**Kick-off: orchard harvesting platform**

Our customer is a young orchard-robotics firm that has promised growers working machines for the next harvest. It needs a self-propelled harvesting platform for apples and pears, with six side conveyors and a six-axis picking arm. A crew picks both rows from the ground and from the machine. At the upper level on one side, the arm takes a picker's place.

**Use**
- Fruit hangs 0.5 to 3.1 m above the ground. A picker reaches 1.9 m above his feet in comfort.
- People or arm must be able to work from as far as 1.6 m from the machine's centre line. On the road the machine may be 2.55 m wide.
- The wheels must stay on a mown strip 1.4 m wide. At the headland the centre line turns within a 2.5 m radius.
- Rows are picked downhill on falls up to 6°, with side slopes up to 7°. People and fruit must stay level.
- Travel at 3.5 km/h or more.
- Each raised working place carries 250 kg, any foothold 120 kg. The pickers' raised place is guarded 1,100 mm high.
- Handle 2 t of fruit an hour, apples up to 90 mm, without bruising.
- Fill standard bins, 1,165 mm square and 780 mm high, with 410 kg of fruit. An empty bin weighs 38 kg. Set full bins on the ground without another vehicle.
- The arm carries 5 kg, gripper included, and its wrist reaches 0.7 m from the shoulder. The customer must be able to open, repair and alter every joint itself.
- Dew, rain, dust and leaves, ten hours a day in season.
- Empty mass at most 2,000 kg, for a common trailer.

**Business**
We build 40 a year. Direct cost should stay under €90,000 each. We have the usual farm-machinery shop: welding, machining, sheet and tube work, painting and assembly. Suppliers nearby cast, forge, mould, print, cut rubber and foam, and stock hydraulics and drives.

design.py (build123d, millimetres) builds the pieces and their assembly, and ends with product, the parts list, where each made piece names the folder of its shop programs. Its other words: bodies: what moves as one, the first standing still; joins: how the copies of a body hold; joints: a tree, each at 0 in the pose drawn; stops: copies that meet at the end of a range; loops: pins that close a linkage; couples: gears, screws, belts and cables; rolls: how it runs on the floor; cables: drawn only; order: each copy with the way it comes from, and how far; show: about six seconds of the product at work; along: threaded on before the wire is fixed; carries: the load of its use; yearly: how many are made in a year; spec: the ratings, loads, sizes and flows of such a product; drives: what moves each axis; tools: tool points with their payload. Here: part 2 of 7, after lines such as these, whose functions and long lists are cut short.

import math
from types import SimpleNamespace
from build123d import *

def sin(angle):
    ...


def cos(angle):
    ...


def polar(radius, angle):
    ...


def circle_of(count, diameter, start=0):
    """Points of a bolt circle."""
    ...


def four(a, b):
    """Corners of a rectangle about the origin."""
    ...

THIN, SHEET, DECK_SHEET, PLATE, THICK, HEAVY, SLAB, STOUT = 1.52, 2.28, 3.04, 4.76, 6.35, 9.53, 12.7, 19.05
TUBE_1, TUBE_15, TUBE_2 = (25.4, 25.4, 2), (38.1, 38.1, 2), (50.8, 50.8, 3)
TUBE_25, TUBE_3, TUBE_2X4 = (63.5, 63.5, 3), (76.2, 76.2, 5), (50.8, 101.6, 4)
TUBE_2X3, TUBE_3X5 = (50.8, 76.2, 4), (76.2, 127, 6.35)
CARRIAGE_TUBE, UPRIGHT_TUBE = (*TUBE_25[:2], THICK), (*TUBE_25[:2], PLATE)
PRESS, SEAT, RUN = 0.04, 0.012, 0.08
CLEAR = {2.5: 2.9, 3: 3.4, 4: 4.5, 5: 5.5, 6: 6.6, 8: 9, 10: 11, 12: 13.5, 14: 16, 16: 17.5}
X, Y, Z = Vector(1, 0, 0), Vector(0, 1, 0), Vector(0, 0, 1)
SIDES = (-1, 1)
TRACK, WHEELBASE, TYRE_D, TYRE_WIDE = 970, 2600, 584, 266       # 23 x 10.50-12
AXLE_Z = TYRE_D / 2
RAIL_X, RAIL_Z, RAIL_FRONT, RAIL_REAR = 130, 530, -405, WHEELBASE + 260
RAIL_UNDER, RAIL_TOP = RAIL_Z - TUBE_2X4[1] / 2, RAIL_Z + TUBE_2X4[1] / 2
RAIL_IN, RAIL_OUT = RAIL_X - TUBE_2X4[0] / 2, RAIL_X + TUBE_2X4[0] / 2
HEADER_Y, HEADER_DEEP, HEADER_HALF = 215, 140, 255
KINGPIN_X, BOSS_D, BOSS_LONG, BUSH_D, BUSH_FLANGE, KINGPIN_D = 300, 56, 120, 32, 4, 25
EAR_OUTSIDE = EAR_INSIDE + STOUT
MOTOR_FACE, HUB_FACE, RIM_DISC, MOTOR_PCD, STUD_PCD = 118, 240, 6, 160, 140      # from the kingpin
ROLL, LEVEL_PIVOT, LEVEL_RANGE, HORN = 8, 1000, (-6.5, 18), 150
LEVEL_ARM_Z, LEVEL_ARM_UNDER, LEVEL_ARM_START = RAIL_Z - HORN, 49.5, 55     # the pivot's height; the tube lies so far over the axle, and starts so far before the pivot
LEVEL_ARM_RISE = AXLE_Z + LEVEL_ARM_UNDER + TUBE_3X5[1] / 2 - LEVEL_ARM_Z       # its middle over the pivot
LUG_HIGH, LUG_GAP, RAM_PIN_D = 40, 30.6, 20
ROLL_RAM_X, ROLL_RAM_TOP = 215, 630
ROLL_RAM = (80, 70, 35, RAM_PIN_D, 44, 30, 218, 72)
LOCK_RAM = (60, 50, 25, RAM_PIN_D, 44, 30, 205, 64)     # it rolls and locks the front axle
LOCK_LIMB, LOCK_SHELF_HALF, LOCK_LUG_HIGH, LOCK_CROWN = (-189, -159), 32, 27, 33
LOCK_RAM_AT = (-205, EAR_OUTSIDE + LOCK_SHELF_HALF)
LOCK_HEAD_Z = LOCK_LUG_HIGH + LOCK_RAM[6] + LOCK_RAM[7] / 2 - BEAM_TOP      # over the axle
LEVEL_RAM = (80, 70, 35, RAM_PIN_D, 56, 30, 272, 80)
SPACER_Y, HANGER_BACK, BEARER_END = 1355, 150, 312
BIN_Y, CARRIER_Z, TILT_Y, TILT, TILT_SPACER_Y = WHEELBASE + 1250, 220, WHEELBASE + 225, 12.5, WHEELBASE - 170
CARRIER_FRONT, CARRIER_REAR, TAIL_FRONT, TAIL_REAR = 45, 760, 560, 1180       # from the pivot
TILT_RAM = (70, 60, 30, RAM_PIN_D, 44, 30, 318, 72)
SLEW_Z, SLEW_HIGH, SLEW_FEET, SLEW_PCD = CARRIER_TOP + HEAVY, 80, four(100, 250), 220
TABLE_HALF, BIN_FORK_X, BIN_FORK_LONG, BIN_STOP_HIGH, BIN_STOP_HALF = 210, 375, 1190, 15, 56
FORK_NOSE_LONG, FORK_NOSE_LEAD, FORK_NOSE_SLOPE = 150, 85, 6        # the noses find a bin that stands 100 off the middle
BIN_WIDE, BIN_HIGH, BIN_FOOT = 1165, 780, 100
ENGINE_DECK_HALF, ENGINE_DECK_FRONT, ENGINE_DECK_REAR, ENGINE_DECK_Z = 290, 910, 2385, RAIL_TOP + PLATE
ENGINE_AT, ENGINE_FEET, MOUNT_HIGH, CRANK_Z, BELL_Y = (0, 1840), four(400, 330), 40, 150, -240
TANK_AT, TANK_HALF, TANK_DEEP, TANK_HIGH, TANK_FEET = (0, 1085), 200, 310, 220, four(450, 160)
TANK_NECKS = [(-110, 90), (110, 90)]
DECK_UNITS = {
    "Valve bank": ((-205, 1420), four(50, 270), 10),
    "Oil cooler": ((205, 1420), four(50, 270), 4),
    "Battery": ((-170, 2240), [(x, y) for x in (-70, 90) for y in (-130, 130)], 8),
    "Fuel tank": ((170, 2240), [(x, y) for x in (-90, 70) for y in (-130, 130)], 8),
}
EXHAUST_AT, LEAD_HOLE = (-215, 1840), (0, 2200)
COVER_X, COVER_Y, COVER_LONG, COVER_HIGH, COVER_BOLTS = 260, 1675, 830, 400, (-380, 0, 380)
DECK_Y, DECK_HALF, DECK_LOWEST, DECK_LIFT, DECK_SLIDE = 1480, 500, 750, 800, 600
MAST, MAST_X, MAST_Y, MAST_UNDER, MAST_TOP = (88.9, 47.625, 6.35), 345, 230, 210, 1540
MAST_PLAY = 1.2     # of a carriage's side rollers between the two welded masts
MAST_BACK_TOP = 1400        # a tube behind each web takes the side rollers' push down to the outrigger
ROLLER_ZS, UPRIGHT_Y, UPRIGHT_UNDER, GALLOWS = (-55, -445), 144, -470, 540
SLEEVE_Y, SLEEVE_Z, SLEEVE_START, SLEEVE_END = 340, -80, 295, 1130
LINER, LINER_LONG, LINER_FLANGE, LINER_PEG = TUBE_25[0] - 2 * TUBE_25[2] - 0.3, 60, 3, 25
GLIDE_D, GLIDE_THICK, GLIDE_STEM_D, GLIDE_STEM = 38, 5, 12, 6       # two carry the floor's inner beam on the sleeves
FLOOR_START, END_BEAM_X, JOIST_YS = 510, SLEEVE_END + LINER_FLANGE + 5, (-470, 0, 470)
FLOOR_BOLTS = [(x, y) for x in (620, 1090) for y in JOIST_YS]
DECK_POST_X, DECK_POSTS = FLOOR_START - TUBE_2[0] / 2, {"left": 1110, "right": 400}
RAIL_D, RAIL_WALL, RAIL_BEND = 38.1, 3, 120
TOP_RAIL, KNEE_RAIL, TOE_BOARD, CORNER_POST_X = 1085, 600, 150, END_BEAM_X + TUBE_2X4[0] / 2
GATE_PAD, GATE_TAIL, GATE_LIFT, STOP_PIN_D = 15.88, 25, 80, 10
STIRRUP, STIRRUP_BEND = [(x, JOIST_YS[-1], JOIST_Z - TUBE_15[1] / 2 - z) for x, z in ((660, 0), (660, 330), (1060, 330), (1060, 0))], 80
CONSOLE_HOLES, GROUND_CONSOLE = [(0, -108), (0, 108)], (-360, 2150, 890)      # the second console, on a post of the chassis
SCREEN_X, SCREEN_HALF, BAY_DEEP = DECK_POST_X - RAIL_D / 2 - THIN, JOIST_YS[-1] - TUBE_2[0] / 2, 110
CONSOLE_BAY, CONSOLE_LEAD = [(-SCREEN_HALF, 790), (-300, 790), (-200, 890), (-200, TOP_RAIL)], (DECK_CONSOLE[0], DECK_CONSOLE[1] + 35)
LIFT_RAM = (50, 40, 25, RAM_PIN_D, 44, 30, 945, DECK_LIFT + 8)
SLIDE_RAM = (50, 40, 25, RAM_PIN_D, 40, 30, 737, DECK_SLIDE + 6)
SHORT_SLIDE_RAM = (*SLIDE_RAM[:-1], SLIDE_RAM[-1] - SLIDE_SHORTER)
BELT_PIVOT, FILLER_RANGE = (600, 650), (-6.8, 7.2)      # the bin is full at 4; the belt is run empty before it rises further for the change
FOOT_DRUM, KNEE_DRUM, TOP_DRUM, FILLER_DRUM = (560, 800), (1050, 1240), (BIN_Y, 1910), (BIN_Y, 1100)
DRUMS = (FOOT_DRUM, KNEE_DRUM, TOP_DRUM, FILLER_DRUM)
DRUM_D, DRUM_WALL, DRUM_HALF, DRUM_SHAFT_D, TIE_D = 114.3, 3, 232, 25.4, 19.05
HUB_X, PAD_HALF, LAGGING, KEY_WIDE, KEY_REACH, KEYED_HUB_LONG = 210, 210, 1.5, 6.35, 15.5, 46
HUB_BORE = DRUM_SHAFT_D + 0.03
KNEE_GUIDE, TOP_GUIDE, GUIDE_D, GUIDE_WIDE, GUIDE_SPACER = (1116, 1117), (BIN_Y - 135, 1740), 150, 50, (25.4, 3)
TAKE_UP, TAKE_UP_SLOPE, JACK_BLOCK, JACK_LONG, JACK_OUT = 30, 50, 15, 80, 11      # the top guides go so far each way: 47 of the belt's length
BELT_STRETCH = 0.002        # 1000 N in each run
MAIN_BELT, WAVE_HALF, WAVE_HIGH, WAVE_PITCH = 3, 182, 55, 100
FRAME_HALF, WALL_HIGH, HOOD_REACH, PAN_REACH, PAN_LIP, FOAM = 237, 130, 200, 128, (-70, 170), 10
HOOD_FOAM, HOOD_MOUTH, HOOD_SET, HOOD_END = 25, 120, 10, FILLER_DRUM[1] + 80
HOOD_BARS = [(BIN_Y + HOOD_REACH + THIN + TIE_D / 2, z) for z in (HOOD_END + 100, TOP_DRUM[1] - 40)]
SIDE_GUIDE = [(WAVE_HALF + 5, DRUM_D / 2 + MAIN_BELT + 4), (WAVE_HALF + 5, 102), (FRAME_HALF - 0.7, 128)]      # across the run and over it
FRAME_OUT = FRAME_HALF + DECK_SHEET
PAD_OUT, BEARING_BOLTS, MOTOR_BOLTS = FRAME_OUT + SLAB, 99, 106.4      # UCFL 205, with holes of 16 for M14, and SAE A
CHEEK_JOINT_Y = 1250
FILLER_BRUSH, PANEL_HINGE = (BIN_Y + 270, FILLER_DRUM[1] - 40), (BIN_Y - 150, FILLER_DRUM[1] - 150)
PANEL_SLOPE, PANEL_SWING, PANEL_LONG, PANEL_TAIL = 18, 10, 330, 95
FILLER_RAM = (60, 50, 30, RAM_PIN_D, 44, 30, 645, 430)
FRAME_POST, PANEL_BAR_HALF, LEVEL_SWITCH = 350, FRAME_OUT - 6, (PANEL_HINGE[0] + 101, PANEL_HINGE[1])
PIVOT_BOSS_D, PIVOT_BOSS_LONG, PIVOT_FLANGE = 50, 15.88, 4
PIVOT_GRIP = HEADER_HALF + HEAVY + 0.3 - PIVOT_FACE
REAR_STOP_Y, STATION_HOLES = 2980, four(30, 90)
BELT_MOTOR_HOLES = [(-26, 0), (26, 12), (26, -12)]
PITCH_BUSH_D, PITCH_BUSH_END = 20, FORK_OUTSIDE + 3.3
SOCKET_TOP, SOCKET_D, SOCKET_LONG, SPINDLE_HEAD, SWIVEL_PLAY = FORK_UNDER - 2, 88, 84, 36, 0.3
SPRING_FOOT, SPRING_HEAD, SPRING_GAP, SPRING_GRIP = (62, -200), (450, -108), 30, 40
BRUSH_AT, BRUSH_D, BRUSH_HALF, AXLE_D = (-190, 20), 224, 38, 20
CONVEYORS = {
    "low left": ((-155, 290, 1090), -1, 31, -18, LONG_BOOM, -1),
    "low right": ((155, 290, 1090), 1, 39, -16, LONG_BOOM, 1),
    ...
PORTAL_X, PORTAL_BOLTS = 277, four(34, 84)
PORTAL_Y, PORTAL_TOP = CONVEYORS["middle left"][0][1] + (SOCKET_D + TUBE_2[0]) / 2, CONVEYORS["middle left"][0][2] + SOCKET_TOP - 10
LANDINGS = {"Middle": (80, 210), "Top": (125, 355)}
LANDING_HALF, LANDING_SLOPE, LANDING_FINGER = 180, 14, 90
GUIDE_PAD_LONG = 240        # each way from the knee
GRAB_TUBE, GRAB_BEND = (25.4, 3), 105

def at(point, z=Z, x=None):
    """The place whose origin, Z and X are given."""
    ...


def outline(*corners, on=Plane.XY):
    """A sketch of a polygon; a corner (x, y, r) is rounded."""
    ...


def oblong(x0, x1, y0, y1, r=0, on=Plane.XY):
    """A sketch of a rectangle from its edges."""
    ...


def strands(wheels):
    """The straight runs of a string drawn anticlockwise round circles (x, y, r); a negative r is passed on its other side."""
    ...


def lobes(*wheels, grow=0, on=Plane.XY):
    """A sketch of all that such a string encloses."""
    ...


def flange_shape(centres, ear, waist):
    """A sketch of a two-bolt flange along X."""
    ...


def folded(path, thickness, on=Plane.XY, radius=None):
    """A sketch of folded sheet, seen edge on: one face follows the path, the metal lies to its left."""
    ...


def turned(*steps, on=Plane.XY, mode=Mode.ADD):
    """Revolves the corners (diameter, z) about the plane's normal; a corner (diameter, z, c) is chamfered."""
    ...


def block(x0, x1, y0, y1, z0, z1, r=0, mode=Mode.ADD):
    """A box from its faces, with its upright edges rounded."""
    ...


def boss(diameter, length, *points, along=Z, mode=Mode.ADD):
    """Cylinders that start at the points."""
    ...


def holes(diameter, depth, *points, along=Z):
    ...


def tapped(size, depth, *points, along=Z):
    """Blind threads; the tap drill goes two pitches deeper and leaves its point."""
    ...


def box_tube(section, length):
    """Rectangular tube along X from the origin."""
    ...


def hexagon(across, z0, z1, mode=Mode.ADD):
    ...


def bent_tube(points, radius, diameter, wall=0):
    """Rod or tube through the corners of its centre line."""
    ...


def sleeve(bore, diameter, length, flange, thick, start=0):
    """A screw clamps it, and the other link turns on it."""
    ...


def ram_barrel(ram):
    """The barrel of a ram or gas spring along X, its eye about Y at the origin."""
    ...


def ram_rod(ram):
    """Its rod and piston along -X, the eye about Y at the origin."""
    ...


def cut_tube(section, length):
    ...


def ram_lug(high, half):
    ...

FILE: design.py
def make_wheel_motor():
    hub = HUB_FACE - MOTOR_FACE
    with BuildPart() as motor:
        turned((0, -72), (104, -72, 6), (104, -14), (110, -14), (110, 0), (120, 0), (120, 60), (96, hub - 20), (50.2, hub - 20), (50.2, 30), (0, 30))
        block(-72, 72, -72, 72, 0, 18, r=14)
        holes(CLEAR[12], 18, *circle_of(4, MOTOR_PCD, 45))
    return motor.part


def make_wheel_hub():
    face = HUB_FACE - MOTOR_FACE
    with BuildPart() as hub:
        turned((0, 30.2), (50, 30.2), (50, face - 19), (168, face - 19, 1), (168, face, 1), (93.8, face), (93.8, face + 14, 2), (0, face + 14))
        holes(12, 19, *[(x, y, face - 19) for x, y in circle_of(5, STUD_PCD)])
    return hub.part


def make_rim():
    disc, half = KINGPIN_X + HUB_FACE - TRACK / 2, 112
    with BuildPart() as rim:
        turned((94, disc), (299, disc), (299, -half), (330, -half), (330, 3 - half), (305, 3 - half), (305, half - 3), (330, half - 3), (330, half),
               (299, half), (299, disc + RIM_DISC), (94, disc + RIM_DISC))
        holes(CLEAR[12], RIM_DISC, *[(x, y, disc) for x, y in circle_of(5, STUD_PCD)])
    return rim.part


def make_tyre():
    half, bead, carcass, lugs = TYRE_WIDE / 2, 109, TYRE_D / 2 - 22, 14
    wall = [(152.5, bead), (167, bead), (200, half, 60), (carcass, half - 6, 36)]
    air = [(152.5, bead - 12), (170, bead - 12), (202, half - 12, 50), (carcass - 12, half - 18, 26)]
    tread = [(carcass - 6, half - 34), (carcass - 22, half - 14), (carcass - 22, half), (TYRE_D / 2 - 16, half), (TYRE_D / 2, 60)]
    bar = [(-15, -10), (15, -10), (95, 90), (108, half - 10), (76, half - 10), (66, 96)]
    flipped = lambda corners: [(r, -z, *c) for r, z, *c in corners[::-1]]
    with BuildPart() as tyre:
        with PolarLocations(0, lugs):
            for turn, corners in ((0, bar), (180 / lugs, flipped(bar))):
                add(extrude(outline(*corners, on=Plane((carcass - 60, 0, 0), x_dir=Y, z_dir=X)), 90, dir=X, mode=Mode.PRIVATE).rotate(Axis.Z, turn))
        revolve(outline(*tread, *flipped(tread), on=Plane.XZ), Axis.Z, mode=Mode.INTERSECT)
        revolve(outline(*wall, *flipped(wall), *flipped(air)[::-1], *air[::-1], on=Plane.XZ), Axis.Z)
    return tyre.part


def make_axle_hanger():
    with BuildPart() as hanger:
        extrude(lobes((0, 0, 28), (RAIL_OUT - 6, RAIL_UNDER - AXLE_Z - 14, 0), (RAIL_OUT - 6, RAIL_UNDER - AXLE_Z, 0),
                      (6 - RAIL_OUT, RAIL_UNDER - AXLE_Z, 0), (6 - RAIL_OUT, RAIL_UNDER - AXLE_Z - 14, 0)), STOUT)
        holes(KINGPIN_D, STOUT)
    return hanger.part


def make_roll_bracket():
    with BuildPart() as bracket:
        under, end = ROLL_RAM_TOP - 23, ROLL_RAM_X + 25
        extrude(outline((-RAIL_OUT, RAIL_TOP), (RAIL_OUT, RAIL_TOP), (RAIL_OUT + 10, under, 10), (end, under, 22), (end, ROLL_RAM_TOP + 25, 22),
                        (RAIL_X, ROLL_RAM_TOP + 60, 50), (-RAIL_OUT, RAIL_TOP + 30, 10)), HEAVY)
        holes(RAM_PIN_D + 0.2, HEAVY, (ROLL_RAM_X, ROLL_RAM_TOP))
    return bracket.part


def make_roll_ram_barrel():
    with BuildPart() as barrel:
        ram_barrel(ROLL_RAM)
    return barrel.part


def make_roll_ram_rod():
    with BuildPart() as rod:
        ram_rod(ROLL_RAM)
    return rod.part


def make_level_arm():
    return cut_tube(TUBE_3X5, LEVEL_PIVOT - LEVEL_ARM_START + EAR_OUTSIDE + 10)


def make_level_arm_end():
    """Closes the tube under the horns, and leads their load into its side walls."""
    width, height, _ = TUBE_3X5
    with BuildPart() as end:
        block(3 - width / 2, width / 2 - 3, 3 - height / 2, height / 2, 0, HEAVY, r=7)
    return end.part


def make_level_arm_cheek():
    with BuildPart() as cheek:
        extrude(lobes((0, 0, 42), (-LEVEL_ARM_START - 15, LEVEL_ARM_RISE + 35, 15), (-240, LEVEL_ARM_RISE, 25)), HEAVY)
        holes(BOSS_D + 0.3, HEAVY)
    return cheek.part


def make_level_horn():
    """It goes round the pivot's boss, up the tube's end plate and along its top."""
    top, end = LEVEL_ARM_RISE + TUBE_3X5[1] / 2, HEAVY - LEVEL_ARM_START
    with BuildPart() as horn:
        extrude(outline((end, -40), (42, -40, 36), (42, 25, 40), (4, HORN - 50, 80), (4, HORN + 34, 24), (-280, top + 8), (-280, top), (end, top)), HEAVY)
        holes(BOSS_D + 0.3, HEAVY)
        holes(RAM_PIN_D + 0.2, HEAVY, (-20, HORN))
    return horn.part


def make_front_hanger():
    with BuildPart() as hanger:
        extrude(lobes((0, 0, 28), (30, LEVEL_ARM_UNDER, 0), (-30, LEVEL_ARM_UNDER, 0)), STOUT)
        holes(KINGPIN_D, STOUT)
    return hanger.part


def make_lock_hanger():
    """Two reach out under the rail and up beside it to the lock ram's head; the front axle's pin lies in the first."""
    tube, top, crown = TUBE_3X5[0] / 2, LEVEL_ARM_UNDER, LOCK_HEAD_Z + LOCK_CROWN
    outer, inner = LOCK_LIMB
    with BuildPart() as hanger:
        extrude(outline((30, top), (-tube, top), (-tube, top + 20), (inner, top + 20, 8), (inner, crown, 4), (outer, crown, 4),
                        (outer, 0, 50), (-40, -32, 100), (30, -32, 25)), STOUT)
        holes(KINGPIN_D, STOUT)
    return hanger.part


def make_lock_shelf():
    """It stands between the two hangers, beside the ram's head."""
    with BuildPart() as shelf:
        block(-LOCK_SHELF_HALF, LOCK_SHELF_HALF, -LOCK_CROWN, LOCK_CROWN, -STOUT, 0)
    return shelf.part


def make_lock_lug():
    return ram_lug(LOCK_LUG_HIGH, 26)


def make_lock_stub():
    return cut_tube(TUBE_25, LOCK_RAM_AT[1] + 70)


def make_lock_ram_barrel():
    with BuildPart() as barrel:
        ram_barrel(LOCK_RAM)
    return barrel.part


def make_lock_ram_rod():
    with BuildPart() as rod:
        ram_rod(LOCK_RAM)
    return rod.part


def make_arm_hanger():
    """It leans back, clear of the ram's pin."""
    under, top = RAIL_UNDER - LEVEL_ARM_Z, RAIL_TOP - 3 - LEVEL_ARM_Z
    with BuildPart() as hanger:
        extrude(lobes((0, 0, 30), (HANGER_BACK, under, 0), (HANGER_BACK, top, 0), (20, top, 0)), STOUT)
        holes(KINGPIN_D, STOUT)
    return hanger.part


def make_hanger_tie():
    with BuildPart() as tie:
        block(EAR_OUTSIDE, RAIL_IN, 25, HANGER_BACK - 5, 0, HEAVY)
    return tie.part


def make_ram_pad():
    """Spreads the levelling ram's thrust to the walls of the tube."""
    with BuildPart() as pad:
        block(-50, 50, -43, 43, 0, HEAVY, r=6)
    return pad.part


def make_level_ram_barrel():
    with BuildPart() as barrel:
        ram_barrel(LEVEL_RAM)
    return barrel.part


def make_level_ram_rod():
    with BuildPart() as rod:
        ram_rod(LEVEL_RAM)
    return rod.part


def make_carrier_hanger():
    under, top = RAIL_UNDER - CARRIER_Z, RAIL_TOP - 3 - CARRIER_Z
    rear = RAIL_REAR - TILT_Y
    with BuildPart() as hanger:
        extrude(lobes((0, 0, 30), (rear, under, 0), (rear, top, 0), (rear + 20 - HANGER_BACK, top, 0), (rear + 20 - HANGER_BACK, under, 0)), STOUT)
        holes(KINGPIN_D, STOUT)
    return hanger.part


def make_carrier_horn():
    """It joins a beam to the pivot's boss and to the tilt ram's pin."""
    high = RAIL_Z - CARRIER_Z
    with BuildPart() as horn:
        extrude(outline((-46, -44, 35), (300, -44, 10), (300, 44, 10), (80, 44, 40), (22, high + 25, 20), (-24, high + 25, 20), (-46, 60, 100)), HEAVY)
        holes(BOSS_D + 0.3, HEAVY)
        holes(RAM_PIN_D + 0.2, HEAVY, (0, high))
    return horn.part


def make_carrier_tail():
    """Its underside lies along the ground when the carrier is tilted."""
    top = TUBE_2X4[1] / 2
    with BuildPart() as tail:
        extrude(outline((TAIL_FRONT, top), (TAIL_FRONT, -42, 10), (CARRIER_REAR + 35, -42, 100), (TAIL_REAR, top - 8), (TAIL_REAR, top)), HEAVY)
    return tail.part


def make_tilt_ram_barrel():
    with BuildPart() as barrel:
        ram_barrel(TILT_RAM)
    return barrel.part


def make_tilt_ram_rod():
    with BuildPart() as rod:
        ram_rod(TILT_RAM)
    return rod.part


def make_carrier_beam():
    return cut_tube(TUBE_2X4, CARRIER_REAR - CARRIER_FRONT)


def make_slew_plate():
    with BuildPart() as plate:
        front = TILT_Y + CARRIER_REAR - 80 - BIN_Y
        half = [(95, front, 15), (145, -120, 60), (145, 165, 15)]
        extrude(outline(*half, *[(-x, y, r) for x, y, r in half[::-1]]), HEAVY)
        holes(100, HEAVY)
        holes(CLEAR[12], HEAVY, *SLEW_FEET)
    return plate.part


def make_slew_drive():
    with BuildPart() as housing:
        turned((150, 0), (320, 0), (320, SLEW_HIGH - 14, 6), (260.4, SLEW_HIGH - 14), (260.4, 30), (150, 30))
        turned((0, -110), (64, -110, 4), (64, 100), (70, 100), (70, 280, 5), (0, 280), on=Plane((175, 0, 37), z_dir=-Y))
        holes(12, 24, *SLEW_FEET)
    return housing.part


def make_slew_ring():
    with BuildPart() as ring:
        turned((170, 30.2), (260, 30.2), (260, SLEW_HIGH, 1), (170, SLEW_HIGH, 1))
        holes(12, 24, *[(x, y, SLEW_HIGH - 24) for x, y in circle_of(6, SLEW_PCD)])
    return ring.part


def make_turntable():
    with BuildPart() as table:
        block(-BIN_FORK_X - 45, BIN_FORK_X + 45, -TABLE_HALF, TABLE_HALF, 0, HEAVY, r=20)
        holes(CLEAR[12], HEAVY, *circle_of(6, SLEW_PCD))
        holes(150, HEAVY)
    return table.part


def make_bin_fork():
    return cut_tube(TUBE_2X4, BIN_FORK_LONG)


def make_bin_stop():
    with BuildPart() as stop:
        block(-BIN_STOP_HALF, BIN_STOP_HALF, -58, BIN_STOP_HIGH, 0, THICK, r=3)
    return stop.part


def make_fork_nose():
    """Its slanted edge centres the bin by its feet, and its top leads the bin's floor over the stop. X points outward."""
    half = BIN_STOP_HALF
    with BuildPart() as nose:
        extrude(outline((-half, 0), (half, 0), (half - FORK_NOSE_LEAD, FORK_NOSE_LONG, 15), (-half, FORK_NOSE_LONG, 10)), HEAVY / 2, both=True)
    return nose.part


def make_bin():
    half = BIN_WIDE / 2
    with BuildPart() as crate:
        block(-half, half, -half, half, 0, BIN_HIGH - BIN_FOOT, r=40)
        block(12 - half, half - 12, 12 - half, half - 12, 12, BIN_HIGH, r=30, mode=Mode.SUBTRACT)
        for x, y in four(BIN_WIDE - 150, BIN_WIDE - 150):
            block(x - 60, x + 60, y - 60, y + 60, -BIN_FOOT, 0, r=25)
        with Locations(*[Rot(0, 0, turn) * Pos(x, half, 340) for turn in range(0, 360, 90) for x in range(-420, 421, 140)]):
            Box(16, 40, 440, mode=Mode.SUBTRACT)
    return crate.part


def about(place, points):
    return [(place[0] + x, place[1] + y) for x, y in points]


def make_engine_deck():
    with BuildPart() as deck:
        block(-ENGINE_DECK_HALF, ENGINE_DECK_HALF, ENGINE_DECK_FRONT, ENGINE_DECK_REAR, 0, PLATE, r=15)
        block(-RAIL_IN - 2, RAIL_IN + 2, 935, 1325, 0, PLATE, r=15, mode=Mode.SUBTRACT)                           # over the levelling ram
        block(-90, 60, 1378, 1610, 0, PLATE, r=25, mode=Mode.SUBTRACT)                          # for the hoses
        holes(70, PLATE, EXHAUST_AT, LEAD_HOLE)
        holes(CLEAR[10], PLATE, *about(ENGINE_AT, ENGINE_FEET))
        holes(CLEAR[8], PLATE, *about(TANK_AT, TANK_FEET), *[p for place, feet, _ in DECK_UNITS.values() for p in about(place, feet)])
        holes(CLEAR[6], PLATE, *[(side * (COVER_X + 19), COVER_Y + y) for side in SIDES for y in COVER_BOLTS])
    return deck.part


def make_engine_mount():
    with BuildPart() as mount:
        turned((0, 0), (60, 0), (60, 3), (52, MOUNT_HIGH / 2), (60, MOUNT_HIGH - 3), (60, MOUNT_HIGH), (0, MOUNT_HIGH))
        holes(10, 17, (0, 0, 0), (0, 0, MOUNT_HIGH - 17))
    return mount.part


def make_engine():
    with BuildPart() as engine:
        block(-150, 150, -160, 160, 0, 250, r=30)
        for x, y in ENGINE_FEET:
            extrude(lobes((x, y, 28), (0.6 * x, 0.7 * y, 36)), 10)
        for y in (-75, 75):
            boss(104, 130, (0, y, 250))
            boss(140, 4, *[(0, y, z) for z in range(262, 360, 14)])
            block(-62, 62, y - 56, y + 56, 365, 410, r=20)
        turned((0, 0), (280, 0), (270, 40), (150, -BELL_Y - 160), (0, -BELL_Y - 160), on=Plane((0, -160, CRANK_Z), z_dir=-Y))
        turned((0, 0), (296, 0), (296, 50, 18), (0, 50), on=Plane((0, 160, CRANK_Z), z_dir=Y))
        turned((0, -150), (120, -150, 10), (120, 150, 10), (0, 150), on=Plane((-150, 0, 300), z_dir=Y))      # silencer
        turned((0, -100), (130, -100, 10), (130, 100, 10), (0, 100), on=Plane((150, 0, 300), z_dir=Y))       # air filter
        turned((0, -80), (90, -80, 6), (90, 90, 6), (0, 90), on=Plane((190, 0, 130), z_dir=Y))               # starter
        holes(82.6, 8, (0, BELL_Y, CRANK_Z), along=Y)
        holes(25.5, 60, (0, BELL_Y, CRANK_Z), along=Y)
        holes(12, 24, *[(side * MOTOR_BOLTS / 2, BELL_Y, CRANK_Z) for side in SIDES], along=Y)
        holes(CLEAR[10], 10, *ENGINE_FEET)
    return engine.part


def make_pump_set():
    with BuildPart() as pump:
        extrude(flange_shape(MOTOR_BOLTS, 14, 44), 15)
        turned((0, -50), (DRUM_SHAFT_D, -50, 1), (DRUM_SHAFT_D, -6), (82.5, -6), (82.5, 0), (76, 0), (76, 70), (0, 70))
        block(-62, 62, -66, 66, 65, 200, r=18)
        block(-44, 44, -50, 50, 200, 300, r=14)
        holes(CLEAR[12], 15, (-MOTOR_BOLTS / 2, 0), (MOTOR_BOLTS / 2, 0))
    return pump.part


def make_tank_body():
    """Front, top and back."""
    half = TANK_DEEP / 2
    with BuildPart() as body:
        extrude(folded([(half, DECK_SHEET), (half, TANK_HIGH), (-half, TANK_HIGH), (-half, DECK_SHEET)], DECK_SHEET, Plane.YZ), TANK_HALF, both=True)
        holes(48.2, DECK_SHEET, *[(x, y, TANK_HIGH - DECK_SHEET) for x, y in TANK_NECKS])
        holes(33.5, DECK_SHEET, (0, half - DECK_SHEET, 60), along=Y)
    return body.part


def make_tank_end():
    with BuildPart() as end:
        half = TANK_DEEP / 2
        extrude(outline((-half, DECK_SHEET), (half, DECK_SHEET), (half, TANK_HIGH, 8), (-half, TANK_HIGH, 8)), DECK_SHEET)
    return end.part


def make_tank_floor():
    with BuildPart() as floor:
        block(-TANK_HALF - 42, TANK_HALF + 42, -TANK_DEEP / 2 - 5, TANK_DEEP / 2 + 5, 0, DECK_SHEET, r=10)
        holes(CLEAR[8], DECK_SHEET, *TANK_FEET)
    return floor.part


def make_tank_neck():
    with BuildPart() as neck:
        turned((0, -130), (48, -130, 3), (48, 0), (62, 0), (62, 4), (50, 4), (50, 14), (76, 14), (76, 40, 6), (0, 40))
    return neck.part


def make_suction_port():
    with BuildPart() as port:
        turned((0, -90), (33, -90, 3), (33, 0), (44, 0), (44, 14, 2), (0, 14))
    return port.part


def foot_plate(name, half_wide, half_long):
    _, feet, thick = DECK_UNITS[name]
    block(-half_wide, half_wide, -half_long, half_long, 0, thick, r=8)
    holes(CLEAR[8], thick, *feet)


def make_valve_bank():
    with BuildPart() as bank:
        foot_plate("Valve bank", 42, 150)
        block(-42, 42, -112, 112, 10, 150, r=4)
        for x, y in ((side * 20, y) for side in SIDES for y in range(-93, 94, 31)):
            turned((0, 150), (28, 150), (28, 205, 3), (0, 205), on=Plane((x, y, 0)))
    return bank.part


def make_oil_cooler():
    with BuildPart() as cooler:
        foot_plate("Oil cooler", 42, 150)
        block(-5, 42, -115, 115, 4, 260, r=4)
        turned((0, 0), (220, 0), (210, 36), (0, 36), on=Plane((-5, 0, 140), z_dir=-X))
    return cooler.part


def make_battery():
    with BuildPart() as battery:
        foot_plate("Battery", 105, 142)
        block(-86.5, 86.5, -116, 116, 8, 211, r=8)
        boss(34, 22, (55, -85, 211), (55, 85, 211))
    return battery.part


def make_fuel_tank():
    with BuildPart() as tank:
        foot_plate("Fuel tank", 105, 142)
        block(-100, 100, -115, 115, 8, 380, r=22)
        turned((0, 380), (50, 380), (50, 395), (70, 395), (70, 415, 4), (0, 415), on=Plane((30, 50, 0)))
        block(-96, 96, -111, 111, 12, 376, r=18, mode=Mode.SUBTRACT)
        holes(42, 30, (30, 50, 370))
    return tank.part

def make_engine_cover():
    with BuildPart() as cover:
        section = [(COVER_X + 30, 0), (COVER_X, 0), (COVER_X, COVER_HIGH - 40), (COVER_X - 40, COVER_HIGH)]
        extrude(folded(section[::-1], THIN, Plane.XZ), COVER_LONG / 2, both=True)
        for y in (-255, 0, 255):
            for z in range(110, 300, 20):
                extrude(lobes((y - 90, z, 3), (y + 90, z, 3), on=Plane.YZ.offset(COVER_X)), THIN, mode=Mode.SUBTRACT)
        holes(CLEAR[6], THIN, *[(COVER_X + 19, y) for y in COVER_BOLTS])
    return cover.part


def make_mast():
    width, depth, wall = MAST
    with BuildPart() as mast:
        extrude(oblong(-width / 2, width / 2, 0, depth, on=Plane.YZ), MAST_TOP - MAST_UNDER)
        extrude(oblong(wall - width / 2, width / 2 - wall, wall, depth, on=Plane.YZ), MAST_TOP - MAST_UNDER, mode=Mode.SUBTRACT)
    return mast.part


def make_mast_back():
    with BuildPart() as back:
        box_tube(TUBE_2X3, MAST_BACK_TOP - RAIL_TOP)
        holes(8, TUBE_2X3[1], (15, 0, 0))       # rain runs out
    return back.part


def make_outrigger_cap():
    """Keeps the tube square where the mast twists it."""
    width, height, _ = TUBE_2X4
    with BuildPart() as cap:
        block(2 - width / 2, width / 2 - 2, 2 - height / 2, height / 2 - 2, 0, PLATE, r=4)
    return cap.part


def make_mast_sill():
    return cut_tube(TUBE_2, 2 * (MAST_Y - MAST[2]))


def make_carriage_upright():
    return cut_tube(UPRIGHT_TUBE, GALLOWS + TUBE_25[1] - UPRIGHT_UNDER)


def make_carriage_head():
    return cut_tube(TUBE_25, 2 * UPRIGHT_Y - TUBE_25[0])


def make_carriage_beam():
    return cut_tube(CARRIAGE_TUBE, 2 * SLEEVE_Y - TUBE_25[0])


def make_slide_sleeve():
    length = SLEEVE_END - SLEEVE_START
    with BuildPart() as tube:
        box_tube(TUBE_25, length)
        holes(6, TUBE_25[0], (length - LINER_PEG, -TUBE_25[0] / 2, 0), along=Y)
    return tube.part


def square(side, corner, start, end, mode=Mode.ADD):
    """A square bar along X."""
    extrude(oblong(-side / 2, side / 2, -side / 2, side / 2, corner, on=Plane.YZ.offset(start)), end - start, mode=mode)


def make_slide_liner():
    """It sits in the sleeve's mouth, where the tips of two screws peg it."""
    with BuildPart() as liner:
        square(LINER, 2, -LINER_LONG, 0)
        square(TUBE_25[0], 4.5, 0, LINER_FLANGE)
        square(TUBE_2[0] + 0.5, 4, -LINER_LONG, LINER_FLANGE, Mode.SUBTRACT)
        holes(6.2, LINER, (-LINER_PEG, -LINER / 2, 0), along=Y)
    return liner.part


def make_slide_plug():
    with BuildPart() as plug:
        square(LINER - 0.2, 2, 0, 40)
        square(TUBE_2[0] - 2 * TUBE_2[2] + 0.08, 2, 40, 90)
        square(30, 2, 6, 90, Mode.SUBTRACT)
    return plug.part


def make_mast_roller():
    reach = MAST_Y - MAST[2] - MAST_PLAY / 2 - UPRIGHT_Y - TUBE_25[0] / 2
    with BuildPart() as roller:
        turned((0, 0), (30, 0), (30, reach - 27), (75.2, reach - 27, 2), (75.2, reach - 3, 2), (36, reach - 3), (36, reach, 1), (0, reach))
    return roller.part


def make_slide_tube():
    return cut_tube(TUBE_2, END_BEAM_X - SLEEVE_START - 40)


def make_deck_end_beam():
    return cut_tube(TUBE_2X4, 2 * DECK_HALF)


def make_deck_joist():
    start = FLOOR_START + TUBE_15[0]
    with BuildPart() as joist:
        box_tube(TUBE_15, END_BEAM_X - start)
        holes(11, 20, *[(x - start, 0, 0) for x, y in FLOOR_BOLTS if y == 0])
    return joist.part


def make_deck_inner_beam():
    half = DECK_HALF - 5
    with BuildPart() as beam:
        box_tube(TUBE_15, 2 * half)
        holes(GLIDE_STEM_D, TUBE_15[1] / 2, *[(half + end * SLEEVE_Y, 0, 0) for end in SIDES], along=-Z)
    return beam.part


def make_deck_glide():
    """Its origin is on the beam's underside; its chamfer leads it onto the sleeve."""
    stem = GLIDE_STEM_D + 2 * PRESS
    with BuildPart() as glide:
        turned((0, -GLIDE_THICK), (GLIDE_D, -GLIDE_THICK, 2), (GLIDE_D, 0), (stem, 0), (stem, GLIDE_STEM, 1), (0, GLIDE_STEM))
    return glide.part


def make_deck_floor():
    edge = DECK_HALF + 8
    with BuildPart() as floor:
        extrude(folded([(edge, -36), (edge, 0), (-edge, 0), (-edge, -36)], PLATE, Plane.YZ.offset(FLOOR_START + 8)), END_BEAM_X - FLOOR_START - 16)
        holes(CLEAR[8], PLATE, *[(x, y, -PLATE) for x, y in FLOOR_BOLTS])
    return floor.part


def make_tall_deck_post():
    return cut_tube(TUBE_2, DECK_POSTS["left"] + 42)


def make_short_deck_post():
    return cut_tube(TUBE_2, DECK_POSTS["right"] + 42)


def make_corner_post():
    return cut_tube(TUBE_2, DECK_POSTS["left"] + PLATE)


def guard_rail_path():
    """From the corner post along the side of the trees, and in to the rear post."""
    rear, front = JOIST_YS[0], JOIST_YS[-1] - TUBE_2[0] / 2
    return [(CORNER_POST_X, front, 0), (CORNER_POST_X, rear, 0), (FLOOR_START, rear, 0)]


def make_guard_rail():
    with BuildPart() as rail:
        bent_tube(guard_rail_path(), RAIL_BEND, RAIL_D, RAIL_WALL)
    return rail.part


def round_tube(diameter, wall, length):
    """Along X from the origin."""
    with BuildPart() as tube:
        boss(diameter, length, along=X)
        holes(diameter - 2 * wall, length, along=X)
    return tube.part


def make_inner_rail():
    return round_tube(RAIL_D, RAIL_WALL, JOIST_YS[-1] - JOIST_YS[0] - TUBE_2[0])


def make_lift_screen():
    with BuildPart() as screen:
        extrude(outline((-SCREEN_HALF, 0), (SCREEN_HALF, 0), (SCREEN_HALF, TOP_RAIL), *CONSOLE_BAY[::-1]), THIN)
    return screen.part


def make_console_shield():
    """Floor and front wall of the console's bay; the wall is a grille too fine for a finger."""
    (y, under), (_, top) = CONSOLE_BAY[-2:]
    with BuildPart() as shield:
        extrude(folded(CONSOLE_BAY[::-1], THIN, Plane.YZ.offset(SCREEN_X)), BAY_DEEP, dir=-X)
        holes(20, THIN, (*CONSOLE_LEAD, CONSOLE_BAY[0][1]), along=-Z)
        with BuildSketch(Plane.XZ.offset(-y)), Locations((SCREEN_X - BAY_DEEP / 2, (under + top) / 2)), GridLocations(10, 0, 9, 1):
            SlotOverall(top - under - 30, 6, rotation=90)
        extrude(amount=THIN, both=True, mode=Mode.SUBTRACT)
    return shield.part


def make_front_rail():
    return round_tube(RAIL_D, RAIL_WALL, END_BEAM_X - FLOOR_START)


def make_drop_bar():
    with BuildPart() as bar:
        box_tube(TUBE_15, CORNER_POST_X - DECK_POST_X + 2 * GATE_TAIL)
        holes(10.2, TUBE_15[0], (GATE_TAIL, -TUBE_15[0] / 2, 0), along=Y)
    return bar.part


def gate_stop():
    """The pin that the lifted bar meets, short of upright, so that it always falls shut."""
    return tuple(listed((Rot(0, 0, GATE_LIFT) * Pos(60, (TUBE_15[1] + STOP_PIN_D) / 2)).position, 2)[:2])


def make_gate_pad():
    with BuildPart() as pad:
        block(-30, 20, -22, 82, 0, GATE_PAD, r=6)
        holes(8, GATE_PAD)
        holes(STOP_PIN_D - 0.03, GATE_PAD, gate_stop())
    return pad.part


def make_gate_cradle():
    """Its origin is on the post's face, level with the bar's underside."""
    inner, outer = GATE_PAD - 2, GATE_PAD + SPRING_GRIP + 2
    with BuildPart() as cradle:
        extrude(outline((0, -35), (outer + 20, -20, 12), (outer + 20, 55, 5), (outer + 8, 55), (outer, 35), (outer, 0), (inner, 0), (inner, 35), (0, 55)), HEAVY)
    return cradle.part


def make_toe_board():
    """A side and an end; its origin is the middle of the floor."""
    x, y = (END_BEAM_X - FLOOR_START) / 2 - 12, DECK_HALF - 8
    with BuildPart() as board:
        extrude(folded([(SHEET + 1 - x, -y), (x, -y), (x, y)], SHEET), TOE_BOARD)
    return board.part


def make_stirrup():
    with BuildPart() as stirrup:
        bent_tube(STIRRUP, STIRRUP_BEND, *GRAB_TUBE)
    return stirrup.part


def make_lift_ram_barrel():
    with BuildPart() as barrel:
        ram_barrel(LIFT_RAM)
    return barrel.part


def make_lift_ram_rod():
    with BuildPart() as rod:
        ram_rod(LIFT_RAM)
    return rod.part


def make_slide_ram_barrel():
    with BuildPart() as barrel:
        ram_barrel(SLIDE_RAM)
    return barrel.part


def make_slide_ram_rod():
    with BuildPart() as rod:
        ram_rod(SLIDE_RAM)
    return rod.part


def make_short_slide_ram_barrel():
    with BuildPart() as barrel:
        ram_barrel(SHORT_SLIDE_RAM)
    return barrel.part


def make_short_slide_ram_rod():
    with BuildPart() as rod:
        ram_rod(SHORT_SLIDE_RAM)
    return rod.part


def make_console():
    with BuildPart() as console:
        block(-55, 55, -95, 95, 0, 70, r=10)
        block(-15, 15, -120, 120, 0, 6, r=6)
        boss(18, 8, *[(x, y, 70) for x in (-26, 26) for y in (-65, -30, 5)])
        turned((0, 70), (26, 70), (10, 90), (10, 125), (24, 130), (24, 150, 5), (0, 150), on=Plane((0, 55, 0)))
        holes(CLEAR[8], 6, *CONSOLE_HOLES)
    return console.part


def make_console_plate():
    with BuildPart() as plate:
        block(-30, 95, -125, 125, -HEAVY, 0, r=8)
        holes(8, HEAVY, *CONSOLE_HOLES, along=-Z)
    return plate.part


def slope_of(a, b):
    return math.degrees(math.atan2(b[1] - a[1], b[0] - a[0]))


def beside(a, b, y, offset):
    """The point at y of a line that runs so far above the line from a to b."""
    return y, a[1] + (y - a[0]) * (b[1] - a[1]) / (b[0] - a[0]) + offset / cos(slope_of(a, b))


def on_run(start, end):
    """The frame of a run of the main belt: its origin on the first drum, X toward the second."""
    return Pos(0, *start) * Rot(slope_of(start, end), 0, 90)


def along_take_up(distance):
    return about(TOP_GUIDE, [polar(distance, TAKE_UP_SLOPE)])[0]


def rear_stop_place(side):
    """A stop station on the filler's cheek, between the belt's two runs."""
    return at((side * FRAME_OUT, *beside(KNEE_DRUM, TOP_DRUM, REAR_STOP_Y, -12)), side * X, (0, *polar(1, slope_of(KNEE_DRUM, TOP_DRUM) + 90)))


def panel_stops():
    """The two tie rods that the panel's tail meets, at rest and lifted."""
    hinge, lift = Pos(*PANEL_HINGE), DRUM_SHAFT_D / 2
    spots = ((-PANEL_SLOPE, lift + DECK_SHEET + TIE_D / 2), (PANEL_SWING - PANEL_SLOPE, lift - TIE_D / 2))
    return [tuple(listed((hinge * Rot(0, 0, angle) * Pos(20 - PANEL_TAIL, offset)).position, 2)[:2]) for angle, offset in spots]


def make_incline_cheek():
    upper, lower = (beside(KNEE_DRUM, TOP_DRUM, CHEEK_JOINT_Y, offset) for offset in (WALL_HIGH, -WALL_HIGH - 30))
    lip = (on_run(FOOT_DRUM, KNEE_DRUM) * Pos(PAN_LIP[0], 0, PAN_LIP[1])).position
    with BuildPart() as cheek:
        extrude(lobes((*FOOT_DRUM, PAN_REACH + 16), (*BELT_PIVOT, 42), (*lower, 0), (*upper, 0), (*KNEE_DRUM, WALL_HIGH), (lip.Y, lip.Z, 5)), DECK_SHEET)
        holes(34, DECK_SHEET, FOOT_DRUM, KNEE_DRUM)
        holes(CLEAR[14], DECK_SHEET, *[(y + side * BEARING_BOLTS / 2, z) for y, z in DRUMS[:2] for side in SIDES])
        holes(CLEAR[10], DECK_SHEET, KNEE_GUIDE)
        holes(PIVOT_BOSS_D + 0.4, DECK_SHEET, BELT_PIVOT)
    return cheek.part


def make_filler_cheek():
    line = lambda y, offset: beside(KNEE_DRUM, TOP_DRUM, y, offset)
    (y, z), (brush_y, brush_z), (hinge_y, hinge_z) = FILLER_DRUM, FILLER_BRUSH, PANEL_HINGE
    crown, back = TOP_DRUM[1] + HOOD_REACH + 10, y + HOOD_REACH + 45
    with BuildPart() as cheek:
        extrude(outline(line(CHEEK_JOINT_Y, WALL_HIGH), line(CHEEK_JOINT_Y, -WALL_HIGH - 30), (*line(CHEEK_JOINT_Y + 150, -WALL_HIGH), 200),
                        (*line(y - 170, -WALL_HIGH), 220), (y - 170, z + 50, 60), (hinge_y - 105, hinge_z + 70, 25), (hinge_y - 105, hinge_z - 35, 25),
                        (y, hinge_z - 35, 60), (brush_y + 70, brush_z - 55, 30), (brush_y + 70, brush_z + 45, 30), (back, z + 50, 40),
                        (back, crown, 200), (y - HOOD_MOUTH - 40, crown, 100), (*line(y - 400, WALL_HIGH), 200)), DECK_SHEET)
        for a, b in HOOD_BARS:
            extrude(lobes(*[(a + side * HOOD_SET, b, CLEAR[10] / 2) for side in SIDES]), DECK_SHEET, mode=Mode.SUBTRACT)
        holes(34, DECK_SHEET, TOP_DRUM, FILLER_DRUM)
        holes(CLEAR[14], DECK_SHEET, *[(a + side * BEARING_BOLTS / 2, b) for a, b in (*DRUMS[2:], FILLER_BRUSH) for side in SIDES])
        holes(16, DECK_SHEET, *[(TOP_DRUM[0], TOP_DRUM[1] + side * MOTOR_BOLTS / 2) for side in SIDES])
        extrude(lobes(*[(*along_take_up(side * TAKE_UP), CLEAR[10] / 2) for side in SIDES]), DECK_SHEET, mode=Mode.SUBTRACT)
        holes(8.7, DECK_SHEET, *[tuple((rear_stop_place(1) * Pos(*spot)).position)[1:] for spot in STATION_HOLES])
        holes(12.5, DECK_SHEET, LEVEL_SWITCH)
        holes(28, DECK_SHEET, FILLER_BRUSH)
        holes(CLEAR[5], DECK_SHEET, *[(brush_y - b, brush_z + a) for a, b in BELT_MOTOR_HOLES])
        holes(PITCH_BUSH_D, DECK_SHEET, PANEL_HINGE)
        for start in (1500, 2400, 3300):      # lightening windows over the return run
            extrude(lobes((*line(start, 0), 30), (*line(start + 130, 0), 30)), DECK_SHEET, mode=Mode.SUBTRACT)
    return cheek.part


def belt_bed(start, end):
    """Carries the loaded run and spaces the cheeks; its origin is on the drum at its start."""
    top = DRUM_D / 2 - 0.5
    with BuildPart() as bed:
        section = [(FRAME_HALF, top - 35), (FRAME_HALF, top), (-FRAME_HALF, top), (-FRAME_HALF, top - 35)]
        extrude(folded(section, THIN, Plane.YZ.offset(80)), math.dist(start, end) - 160)
    return bed.part


def make_incline_bed():
    return belt_bed(FOOT_DRUM, KNEE_DRUM)


def make_boom_bed():
    return belt_bed(KNEE_DRUM, TOP_DRUM)


def hood_section(reach, thickness):
    """Over the top drum and down the filler, with its inner face so far from the drums' axes."""
    y, z = TOP_DRUM
    return folded([(y - HOOD_MOUTH, z + reach), (y + reach, z + reach), (y + reach, HOOD_END)], thickness, Plane.YZ, radius=reach)


def make_filler_hood():
    """Keeps the fruit in the waves as they turn over and go down."""
    with BuildPart() as hood:
        extrude(hood_section(HOOD_REACH, THIN), FRAME_HALF - 1, both=True)
    return hood.part


def make_hood_bar():
    """Two carry the hood; their bolts slide in the cheeks' slots to suit the fruit."""
    return make_guide_axle()


def pan_section(inset=0):
    """Along and over the incline, from the lip round the foot drum; the waves pass it by 13 to 24."""
    reach, (lip, top) = PAN_REACH - inset, PAN_LIP
    facet = reach * sin(22.5) / cos(22.5)
    return [(lip + inset, top), (lip + inset, reach + facet + lip + inset), (-reach, facet), (-reach, -facet), (-facet, -reach), (45, -reach)]


def make_foot_pan():
    """Guards the foot drum, and holds fruit that rolls back until the next wave takes it"""
    with BuildPart() as pan:
        extrude(folded(pan_section()[::-1], THIN, Plane.XZ, radius=3), FRAME_HALF, both=True)
    return pan.part


def guide_section(side, start, foot=SIDE_GUIDE[0][1]):
    """A wall beside the waves' ends, which keeps the fruit on them and the belt on its track, and a wing that leans out to the cheek."""
    path = [(side * y, z) for y, z in ((SIDE_GUIDE[0][0], foot), *SIDE_GUIDE[1:])]
    return folded(path[::-side], THIN, Plane.YZ.offset(start))


def incline_guide(side):
    """Its wall goes on round the foot drum, inside the pan."""
    clear, end, slope = SIDE_GUIDE[0][1], math.dist(FOOT_DRUM, KNEE_DRUM) + 15, slope_of(FOOT_DRUM, KNEE_DRUM)
    rim = pan_section(inset=1)[:4]
    with BuildPart() as guide:
        extrude(guide_section(side, -PAN_REACH, -PAN_REACH), end + PAN_REACH, dir=X)
        blank = [*rim, polar(PAN_REACH - 1, 270 - slope), (0, 0), (0, clear), (end, clear), (end, PAN_LIP[1])]
        blank[1:2] = [(rim[0][0], 92), (rim[1][0] + 92 - rim[1][1], 92)]       # relief for the wing's bend
        extrude(outline(*blank, on=Plane.XZ), FRAME_HALF, both=True, mode=Mode.INTERSECT)
        holes(2 * clear, 2 * FRAME_HALF, (0, -FRAME_HALF, 0), along=Y)
    return guide.part


def make_left_incline_guide():
    return incline_guide(1)


def make_right_incline_guide():
    return incline_guide(-1)


def make_boom_guide():
    """Its origin is halfway between the drums."""
    with BuildPart() as guide:
        extrude(guide_section(1, 0), math.dist(KNEE_DRUM, TOP_DRUM) / 2 + 15, both=True)
    return guide.part


def make_guide_pad():
    """It takes the fruit that a middle conveyor in its first holes drops beside the landing, and rolls it onto the waves. Two meet in a mitre over the knee."""
    inner, outer = SIDE_GUIDE[1:]
    wide, mitre = math.dist(inner, outer), (slope_of(FOOT_DRUM, KNEE_DRUM) - slope_of(KNEE_DRUM, TOP_DRUM)) / 2
    with BuildPart() as pad:
        extrude(outline((-inner[1] * sin(mitre), 2), (GUIDE_PAD_LONG, 2, 5), (GUIDE_PAD_LONG, wide, 5), (-outer[1] * sin(mitre), wide)), FOAM)
    return pad.part


def landing(name, length):
    """A sketch of a landing, with X down its slope; the top one is cut back round its swivel."""
    half = LANDING_HALF
    notch = [(115, half, 8), (115, 70, 20), (0, 70, 8)] if name == "Top" else [(0, half, 8)]
    return outline((0, -half, 8), (length, -half, 8), (length, half, 8), *notch)


def landing_plate(name):
    with BuildPart() as plate:
        extrude(landing(name, LANDINGS[name][1] - LANDING_FINGER), -THIN)
    return plate.part


def landing_pad(name):
    """Beyond the plate it is slit into fingers, which give to the waves and the fruit that pass under them."""
    length = LANDINGS[name][1]
    with BuildPart() as pad:
        extrude(landing(name, length), FOAM)
        with Locations((length, 0)), GridLocations(0, LANDING_HALF / 3, 1, 5):
            Box(2 * LANDING_FINGER, 3, 2 * FOAM, mode=Mode.SUBTRACT)
    return pad.part


def make_middle_landing_plate():
    return landing_plate("Middle")


def make_middle_landing_pad():
    return landing_pad("Middle")


def make_top_landing_plate():
    return landing_plate("Top")


def make_top_landing_pad():
    return landing_pad("Top")


def make_header_pad():
    with BuildPart() as pad:
        block(-220, 220, HEADER_Y + 12, HEADER_Y + HEADER_DEEP, 0, 2 * FOAM, r=25)
        holes(SOCKET_D + 1, 2 * FOAM, *[CONVEYORS[name][0][:2] for name in ("low left", "low right")])
        for name in ("low left", "low right"):
            x, y, _ = CONVEYORS[name][0]
            block(x - SOCKET_D / 2 - 0.5, x + SOCKET_D / 2 + 0.5, y, HEADER_Y + HEADER_DEEP, 0, 2 * FOAM, mode=Mode.SUBTRACT)
    return pad.part


def make_hood_pad():
    # Its soft foam has a slick skin toward the fruit
    with BuildPart() as pad:
        extrude(hood_section(HOOD_REACH - HOOD_FOAM, HOOD_FOAM), DRUM_HALF, both=True)
    return pad.part


def make_tie_rod():
    with BuildPart() as rod:
        boss(TIE_D, 2 * FRAME_HALF, (-FRAME_HALF, 0, 0), along=X)
    return rod.part


def make_filler_yoke():
    return cut_tube(TUBE_2, 2 * FRAME_OUT)


def make_yoke_plate():
    with BuildPart() as plate:
        extrude(lobes((0, 0, 44), (110, 170, 15), (-110, 120, 15)), THICK)
    return plate.part


def make_frame_post():
    return cut_tube(TUBE_2, FRAME_POST)


def make_frame_bridge():
    return cut_tube(TUBE_2, 2 * FRAME_OUT)


def make_portal_post():
    return cut_tube(TUBE_2, PORTAL_TOP - RAIL_TOP - SLAB - HEAVY)


def make_portal_bar():
    half = PORTAL_X - TUBE_2[0] / 2
    with BuildPart() as bar:
        boss(TIE_D, 2 * half, (-half, 0, 0), along=X)
    return bar.part


def portal_plate(thick, hole):
    with BuildPart() as plate:
        block(-31, 31, -56, 56, 0, thick, r=6)
        holes(hole, thick, *PORTAL_BOLTS)
    return plate.part


def make_portal_foot():
    return portal_plate(HEAVY, CLEAR[10])


def make_portal_pad():
    return portal_plate(SLAB, 10)


def flange_pad(centres, size, bore):
    with BuildPart() as pad:
        extrude(flange_shape(centres, 17, bore / 2 + 14), SLAB)
        holes(bore, SLAB)
        holes(size, SLAB, (-centres / 2, 0), (centres / 2, 0))
    return pad.part


def make_bearing_pad():
    return flange_pad(BEARING_BOLTS, 14, 40)


def make_motor_pad():
    return flange_pad(MOTOR_BOLTS, 12, 82.8)       # SAE A spigot


def make_pivot_boss():
    with BuildPart() as part:
        boss(PIVOT_BOSS_D, PIVOT_BOSS_LONG)
        holes(12, PIVOT_BOSS_LONG)
    return part.part


def make_pivot_sleeve():
    with BuildPart() as part:
        sleeve(12.5, KINGPIN_D, PIVOT_GRIP, 40, PIVOT_FLANGE)
    return part.part


def make_drum_shell():
    with BuildPart() as shell:
        boss(DRUM_D, 2 * DRUM_HALF, (-DRUM_HALF, 0, 0), along=X)
        holes(DRUM_D - 2 * DRUM_WALL, 2 * DRUM_HALF, (-DRUM_HALF, 0, 0), along=X)
        holes(CLEAR[8], DRUM_D, *[(side * (HUB_X + 10), 0, 0) for side in SIDES])       # over the hubs' set screws
    return shell.part


def drum_hub(inward=0):
    """Both hubs of a drum are finished in line after welding."""
    disc = DRUM_D - 2 * DRUM_WALL - 0.3
    inner = [(HUB_BORE, -inward, 0.5), (50, -inward, 1), (50, -13)] if inward else [(HUB_BORE, -13, 0.5)]
    turned(*inner, (disc, -13, 1), (disc, -5), (50, -5), (50, 20, 1), (HUB_BORE, 20, 0.5))
    holes(8, 25, (0, 0, 10), along=-X)


def make_drum_hub():
    with BuildPart() as hub:
        drum_hub()
    return hub.part


def make_keyed_hub():
    """It takes the motor's shaft from outside and the end of the drum's shaft from inside."""
    with BuildPart() as hub:
        drum_hub(KEYED_HUB_LONG)
        block(0, KEY_REACH + 0.3, -KEY_WIDE / 2 - 0.025, KEY_WIDE / 2 + 0.025, -KEYED_HUB_LONG, 20, mode=Mode.SUBTRACT)
    return hub.part


def make_drum_lagging():
    with BuildPart() as lagging:
        turned(*[(DRUM_D + d, side * HUB_X) for d, side in ((0.04, -1), (2 * LAGGING, -1), (2 * LAGGING, 1), (0.04, 1))], on=Plane.YZ)
    return lagging.part


def drum_shaft(start, end):
    boss(DRUM_SHAFT_D, end - start, (start, 0, 0), along=X)


def make_drum_shaft():
    with BuildPart() as shaft:
        drum_shaft(-PAD_OUT - 38, PAD_OUT + 38)
    return shaft.part


def make_drive_drum_shaft():
    with BuildPart() as shaft:
        drum_shaft(-PAD_OUT - 38, HUB_X - 13)
    return shaft.part


def make_filler_brush_shaft():
    end = FRAME_HALF - 7
    with BuildPart() as shaft:
        drum_shaft(-PAD_OUT - 38, end)
        turned((0, -1), (10.03, -1), (10.03, 26), (0, 29), on=Plane((end, 0, 0), z_dir=-X), mode=Mode.SUBTRACT)
        holes(5, 15, (FRAME_OUT - 22, 0, 0))
    return shaft.part


def make_flange_bearing():
    with BuildPart() as housing:
        extrude(flange_shape(BEARING_BOLTS, 15, 34), 13)
        turned((0, 13), (66, 13), (60, 27), (0, 27))
        holes(34.2, 27)
        holes(CLEAR[14], 13, (-BEARING_BOLTS / 2, 0), (BEARING_BOLTS / 2, 0))
    return housing.part


def make_flange_bearing_ring():
    with BuildPart() as ring:
        turned((DRUM_SHAFT_D, 2), (34, 2), (34, 36), (DRUM_SHAFT_D, 36))
        holes(6, 17, (0, 0, 31.5), along=X)
    return ring.part


def make_belt_motor():
    with BuildPart() as motor:
        extrude(flange_shape(MOTOR_BOLTS, 13, 44), 15)
        turned((25.5, -6), (82.5, -6), (82.5, 0), (76, 0), (76, 70), (90, 74), (90, 130, 5), (0, 130), (0, 50), (25.5, 50))
        block(-22, 22, 30, 50, 22, 68, r=3)
        holes(25.5, 15)
        holes(CLEAR[12], 15, (-MOTOR_BOLTS / 2, 0), (MOTOR_BOLTS / 2, 0))
    return motor.part


def make_belt_motor_shaft():
    with BuildPart() as shaft:
        turned((0, -54), (DRUM_SHAFT_D, -54, 1), (DRUM_SHAFT_D, 49.8), (0, 49.8))
        block(-KEY_REACH, 0, -KEY_WIDE / 2, KEY_WIDE / 2, -52, -22)
    return shaft.part


def make_guide_wheel():
    """The belt's bare edge rolls round it where the return run turns inward."""
    with BuildPart() as wheel:
        turned((TIE_D + 0.25, 0.3, 0.5), (40, 0.3), (40, 3), (GUIDE_D, 3, 1), (GUIDE_D, GUIDE_WIDE, 2), (TIE_D + 0.25, GUIDE_WIDE, 0.5))
    return wheel.part


def make_guide_axle():
    with BuildPart() as axle:
        boss(TIE_D, 2 * FRAME_HALF, (-FRAME_HALF, 0, 0), along=X)
        for side in SIDES:
            tapped(10, 22, (side * FRAME_HALF, 0, 0), along=-side * X)
    return axle.part


def make_guide_spacer():
    return round_tube(*GUIDE_SPACER, 2 * (FRAME_HALF - GUIDE_WIDE - 0.3))


def make_jack_block():
    with BuildPart() as part:
        block(-JACK_BLOCK, JACK_BLOCK, -20, 20, 0, STOUT, r=3)
        holes(CLEAR[10], STOUT)
    return part.part


def make_jack_lug():
    """Two nuts lock the jack screw in it. Its origin is on that screw, with X toward the cheek."""
    with BuildPart() as lug:
        extrude(outline((JACK_OUT, -22), (JACK_OUT, 22), (-13, 12, 8), (-13, -12, 8)), SLAB)
        holes(CLEAR[10], SLAB)
    return lug.part


def belt_path():
    """The main belt's inner face, anticlockwise."""
    drum, guide = DRUM_D / 2, -GUIDE_D / 2 - MAIN_BELT
    return [(*FOOT_DRUM, drum), (*KNEE_GUIDE, guide), (*TOP_GUIDE, guide), (*FILLER_DRUM, drum), (*TOP_DRUM, drum + LAGGING), (*KNEE_DRUM, drum)]


def belt_length():
    """As it is ordered: it is stretched to its tension with the take-up in the middle."""
    return round(lobes(*belt_path(), grow=MAIN_BELT / 2).wire().length * (1 - BELT_STRETCH), -1)


def make_wave_belt():
    waves = []
    for start, end in strands(belt_path()):
        along, count = (end - start).normalized(), int((end - start).length // WAVE_PITCH)
        first = start + along * (((end - start).length - (count - 1) * WAVE_PITCH) / 2)
        spots = [first + along * (k * WAVE_PITCH) for k in range(count)]
        waves += [at((0, p.X, p.Y), (0, along.Y, -along.X), X) for p in spots]
    with BuildPart() as wave:
        extrude(lobes((0, WAVE_HIGH - 11, 14), (-34, 1, 0), (34, 1, 0), on=Plane.YZ), WAVE_HALF, both=True)
        extrude(lobes((0, WAVE_HIGH - 11, 12), (-30, MAIN_BELT + 1, 0), (30, MAIN_BELT + 1, 0), on=Plane.YZ), WAVE_HALF, both=True, mode=Mode.SUBTRACT)
    with BuildPart() as belt:
        extrude(lobes(*belt_path(), grow=MAIN_BELT, on=Plane.YZ), DRUM_HALF, both=True)
        extrude(lobes(*belt_path(), on=Plane.YZ), DRUM_HALF, both=True, mode=Mode.SUBTRACT)
        with Locations(*waves):
            add(wave.part)
    return belt.part


def make_filler_brush():
    # The bristles are one solid
    with BuildPart() as brush:
        turned((DRUM_SHAFT_D + 0.1, -220), (48, -220), (48, -200), (BRUSH_D, -200, 5), (BRUSH_D, 200, 5), (DRUM_SHAFT_D + 0.1, 200))
        holes(6, 24, (0, 0, -210), along=Y)
    return brush.part


def make_panel_bar():
    with BuildPart() as bar:
        drum_shaft(-PANEL_BAR_HALF, PANEL_BAR_HALF)
        for side in SIDES:
            tapped(8, 20, (side * PANEL_BAR_HALF, 0, 0), along=-side * X)
    return bar.part


def make_sensing_panel():
    with BuildPart() as panel:
        block(-PAD_HALF, PAD_HALF, -PANEL_TAIL, PANEL_LONG, 0, DECK_SHEET, r=15)
    return panel.part


def make_panel_pad():
    with BuildPart() as pad:
        block(-PAD_HALF, PAD_HALF, 0, PANEL_LONG, 0, FOAM, r=15)
    return pad.part


def make_level_switch():
    """It sees the panel's edge when the fruit has lifted it."""
    with BuildPart() as switch:
        boss(12, 50, (0, 0, -28.5))
        hexagon(17, 0, 4)
    return switch.part


def make_filler_ram_barrel():
    with BuildPart() as barrel:
        ram_barrel(FILLER_RAM)
    return barrel.part


def make_filler_ram_rod():
    with BuildPart() as rod:
        ram_rod(FILLER_RAM)
    return rod.part
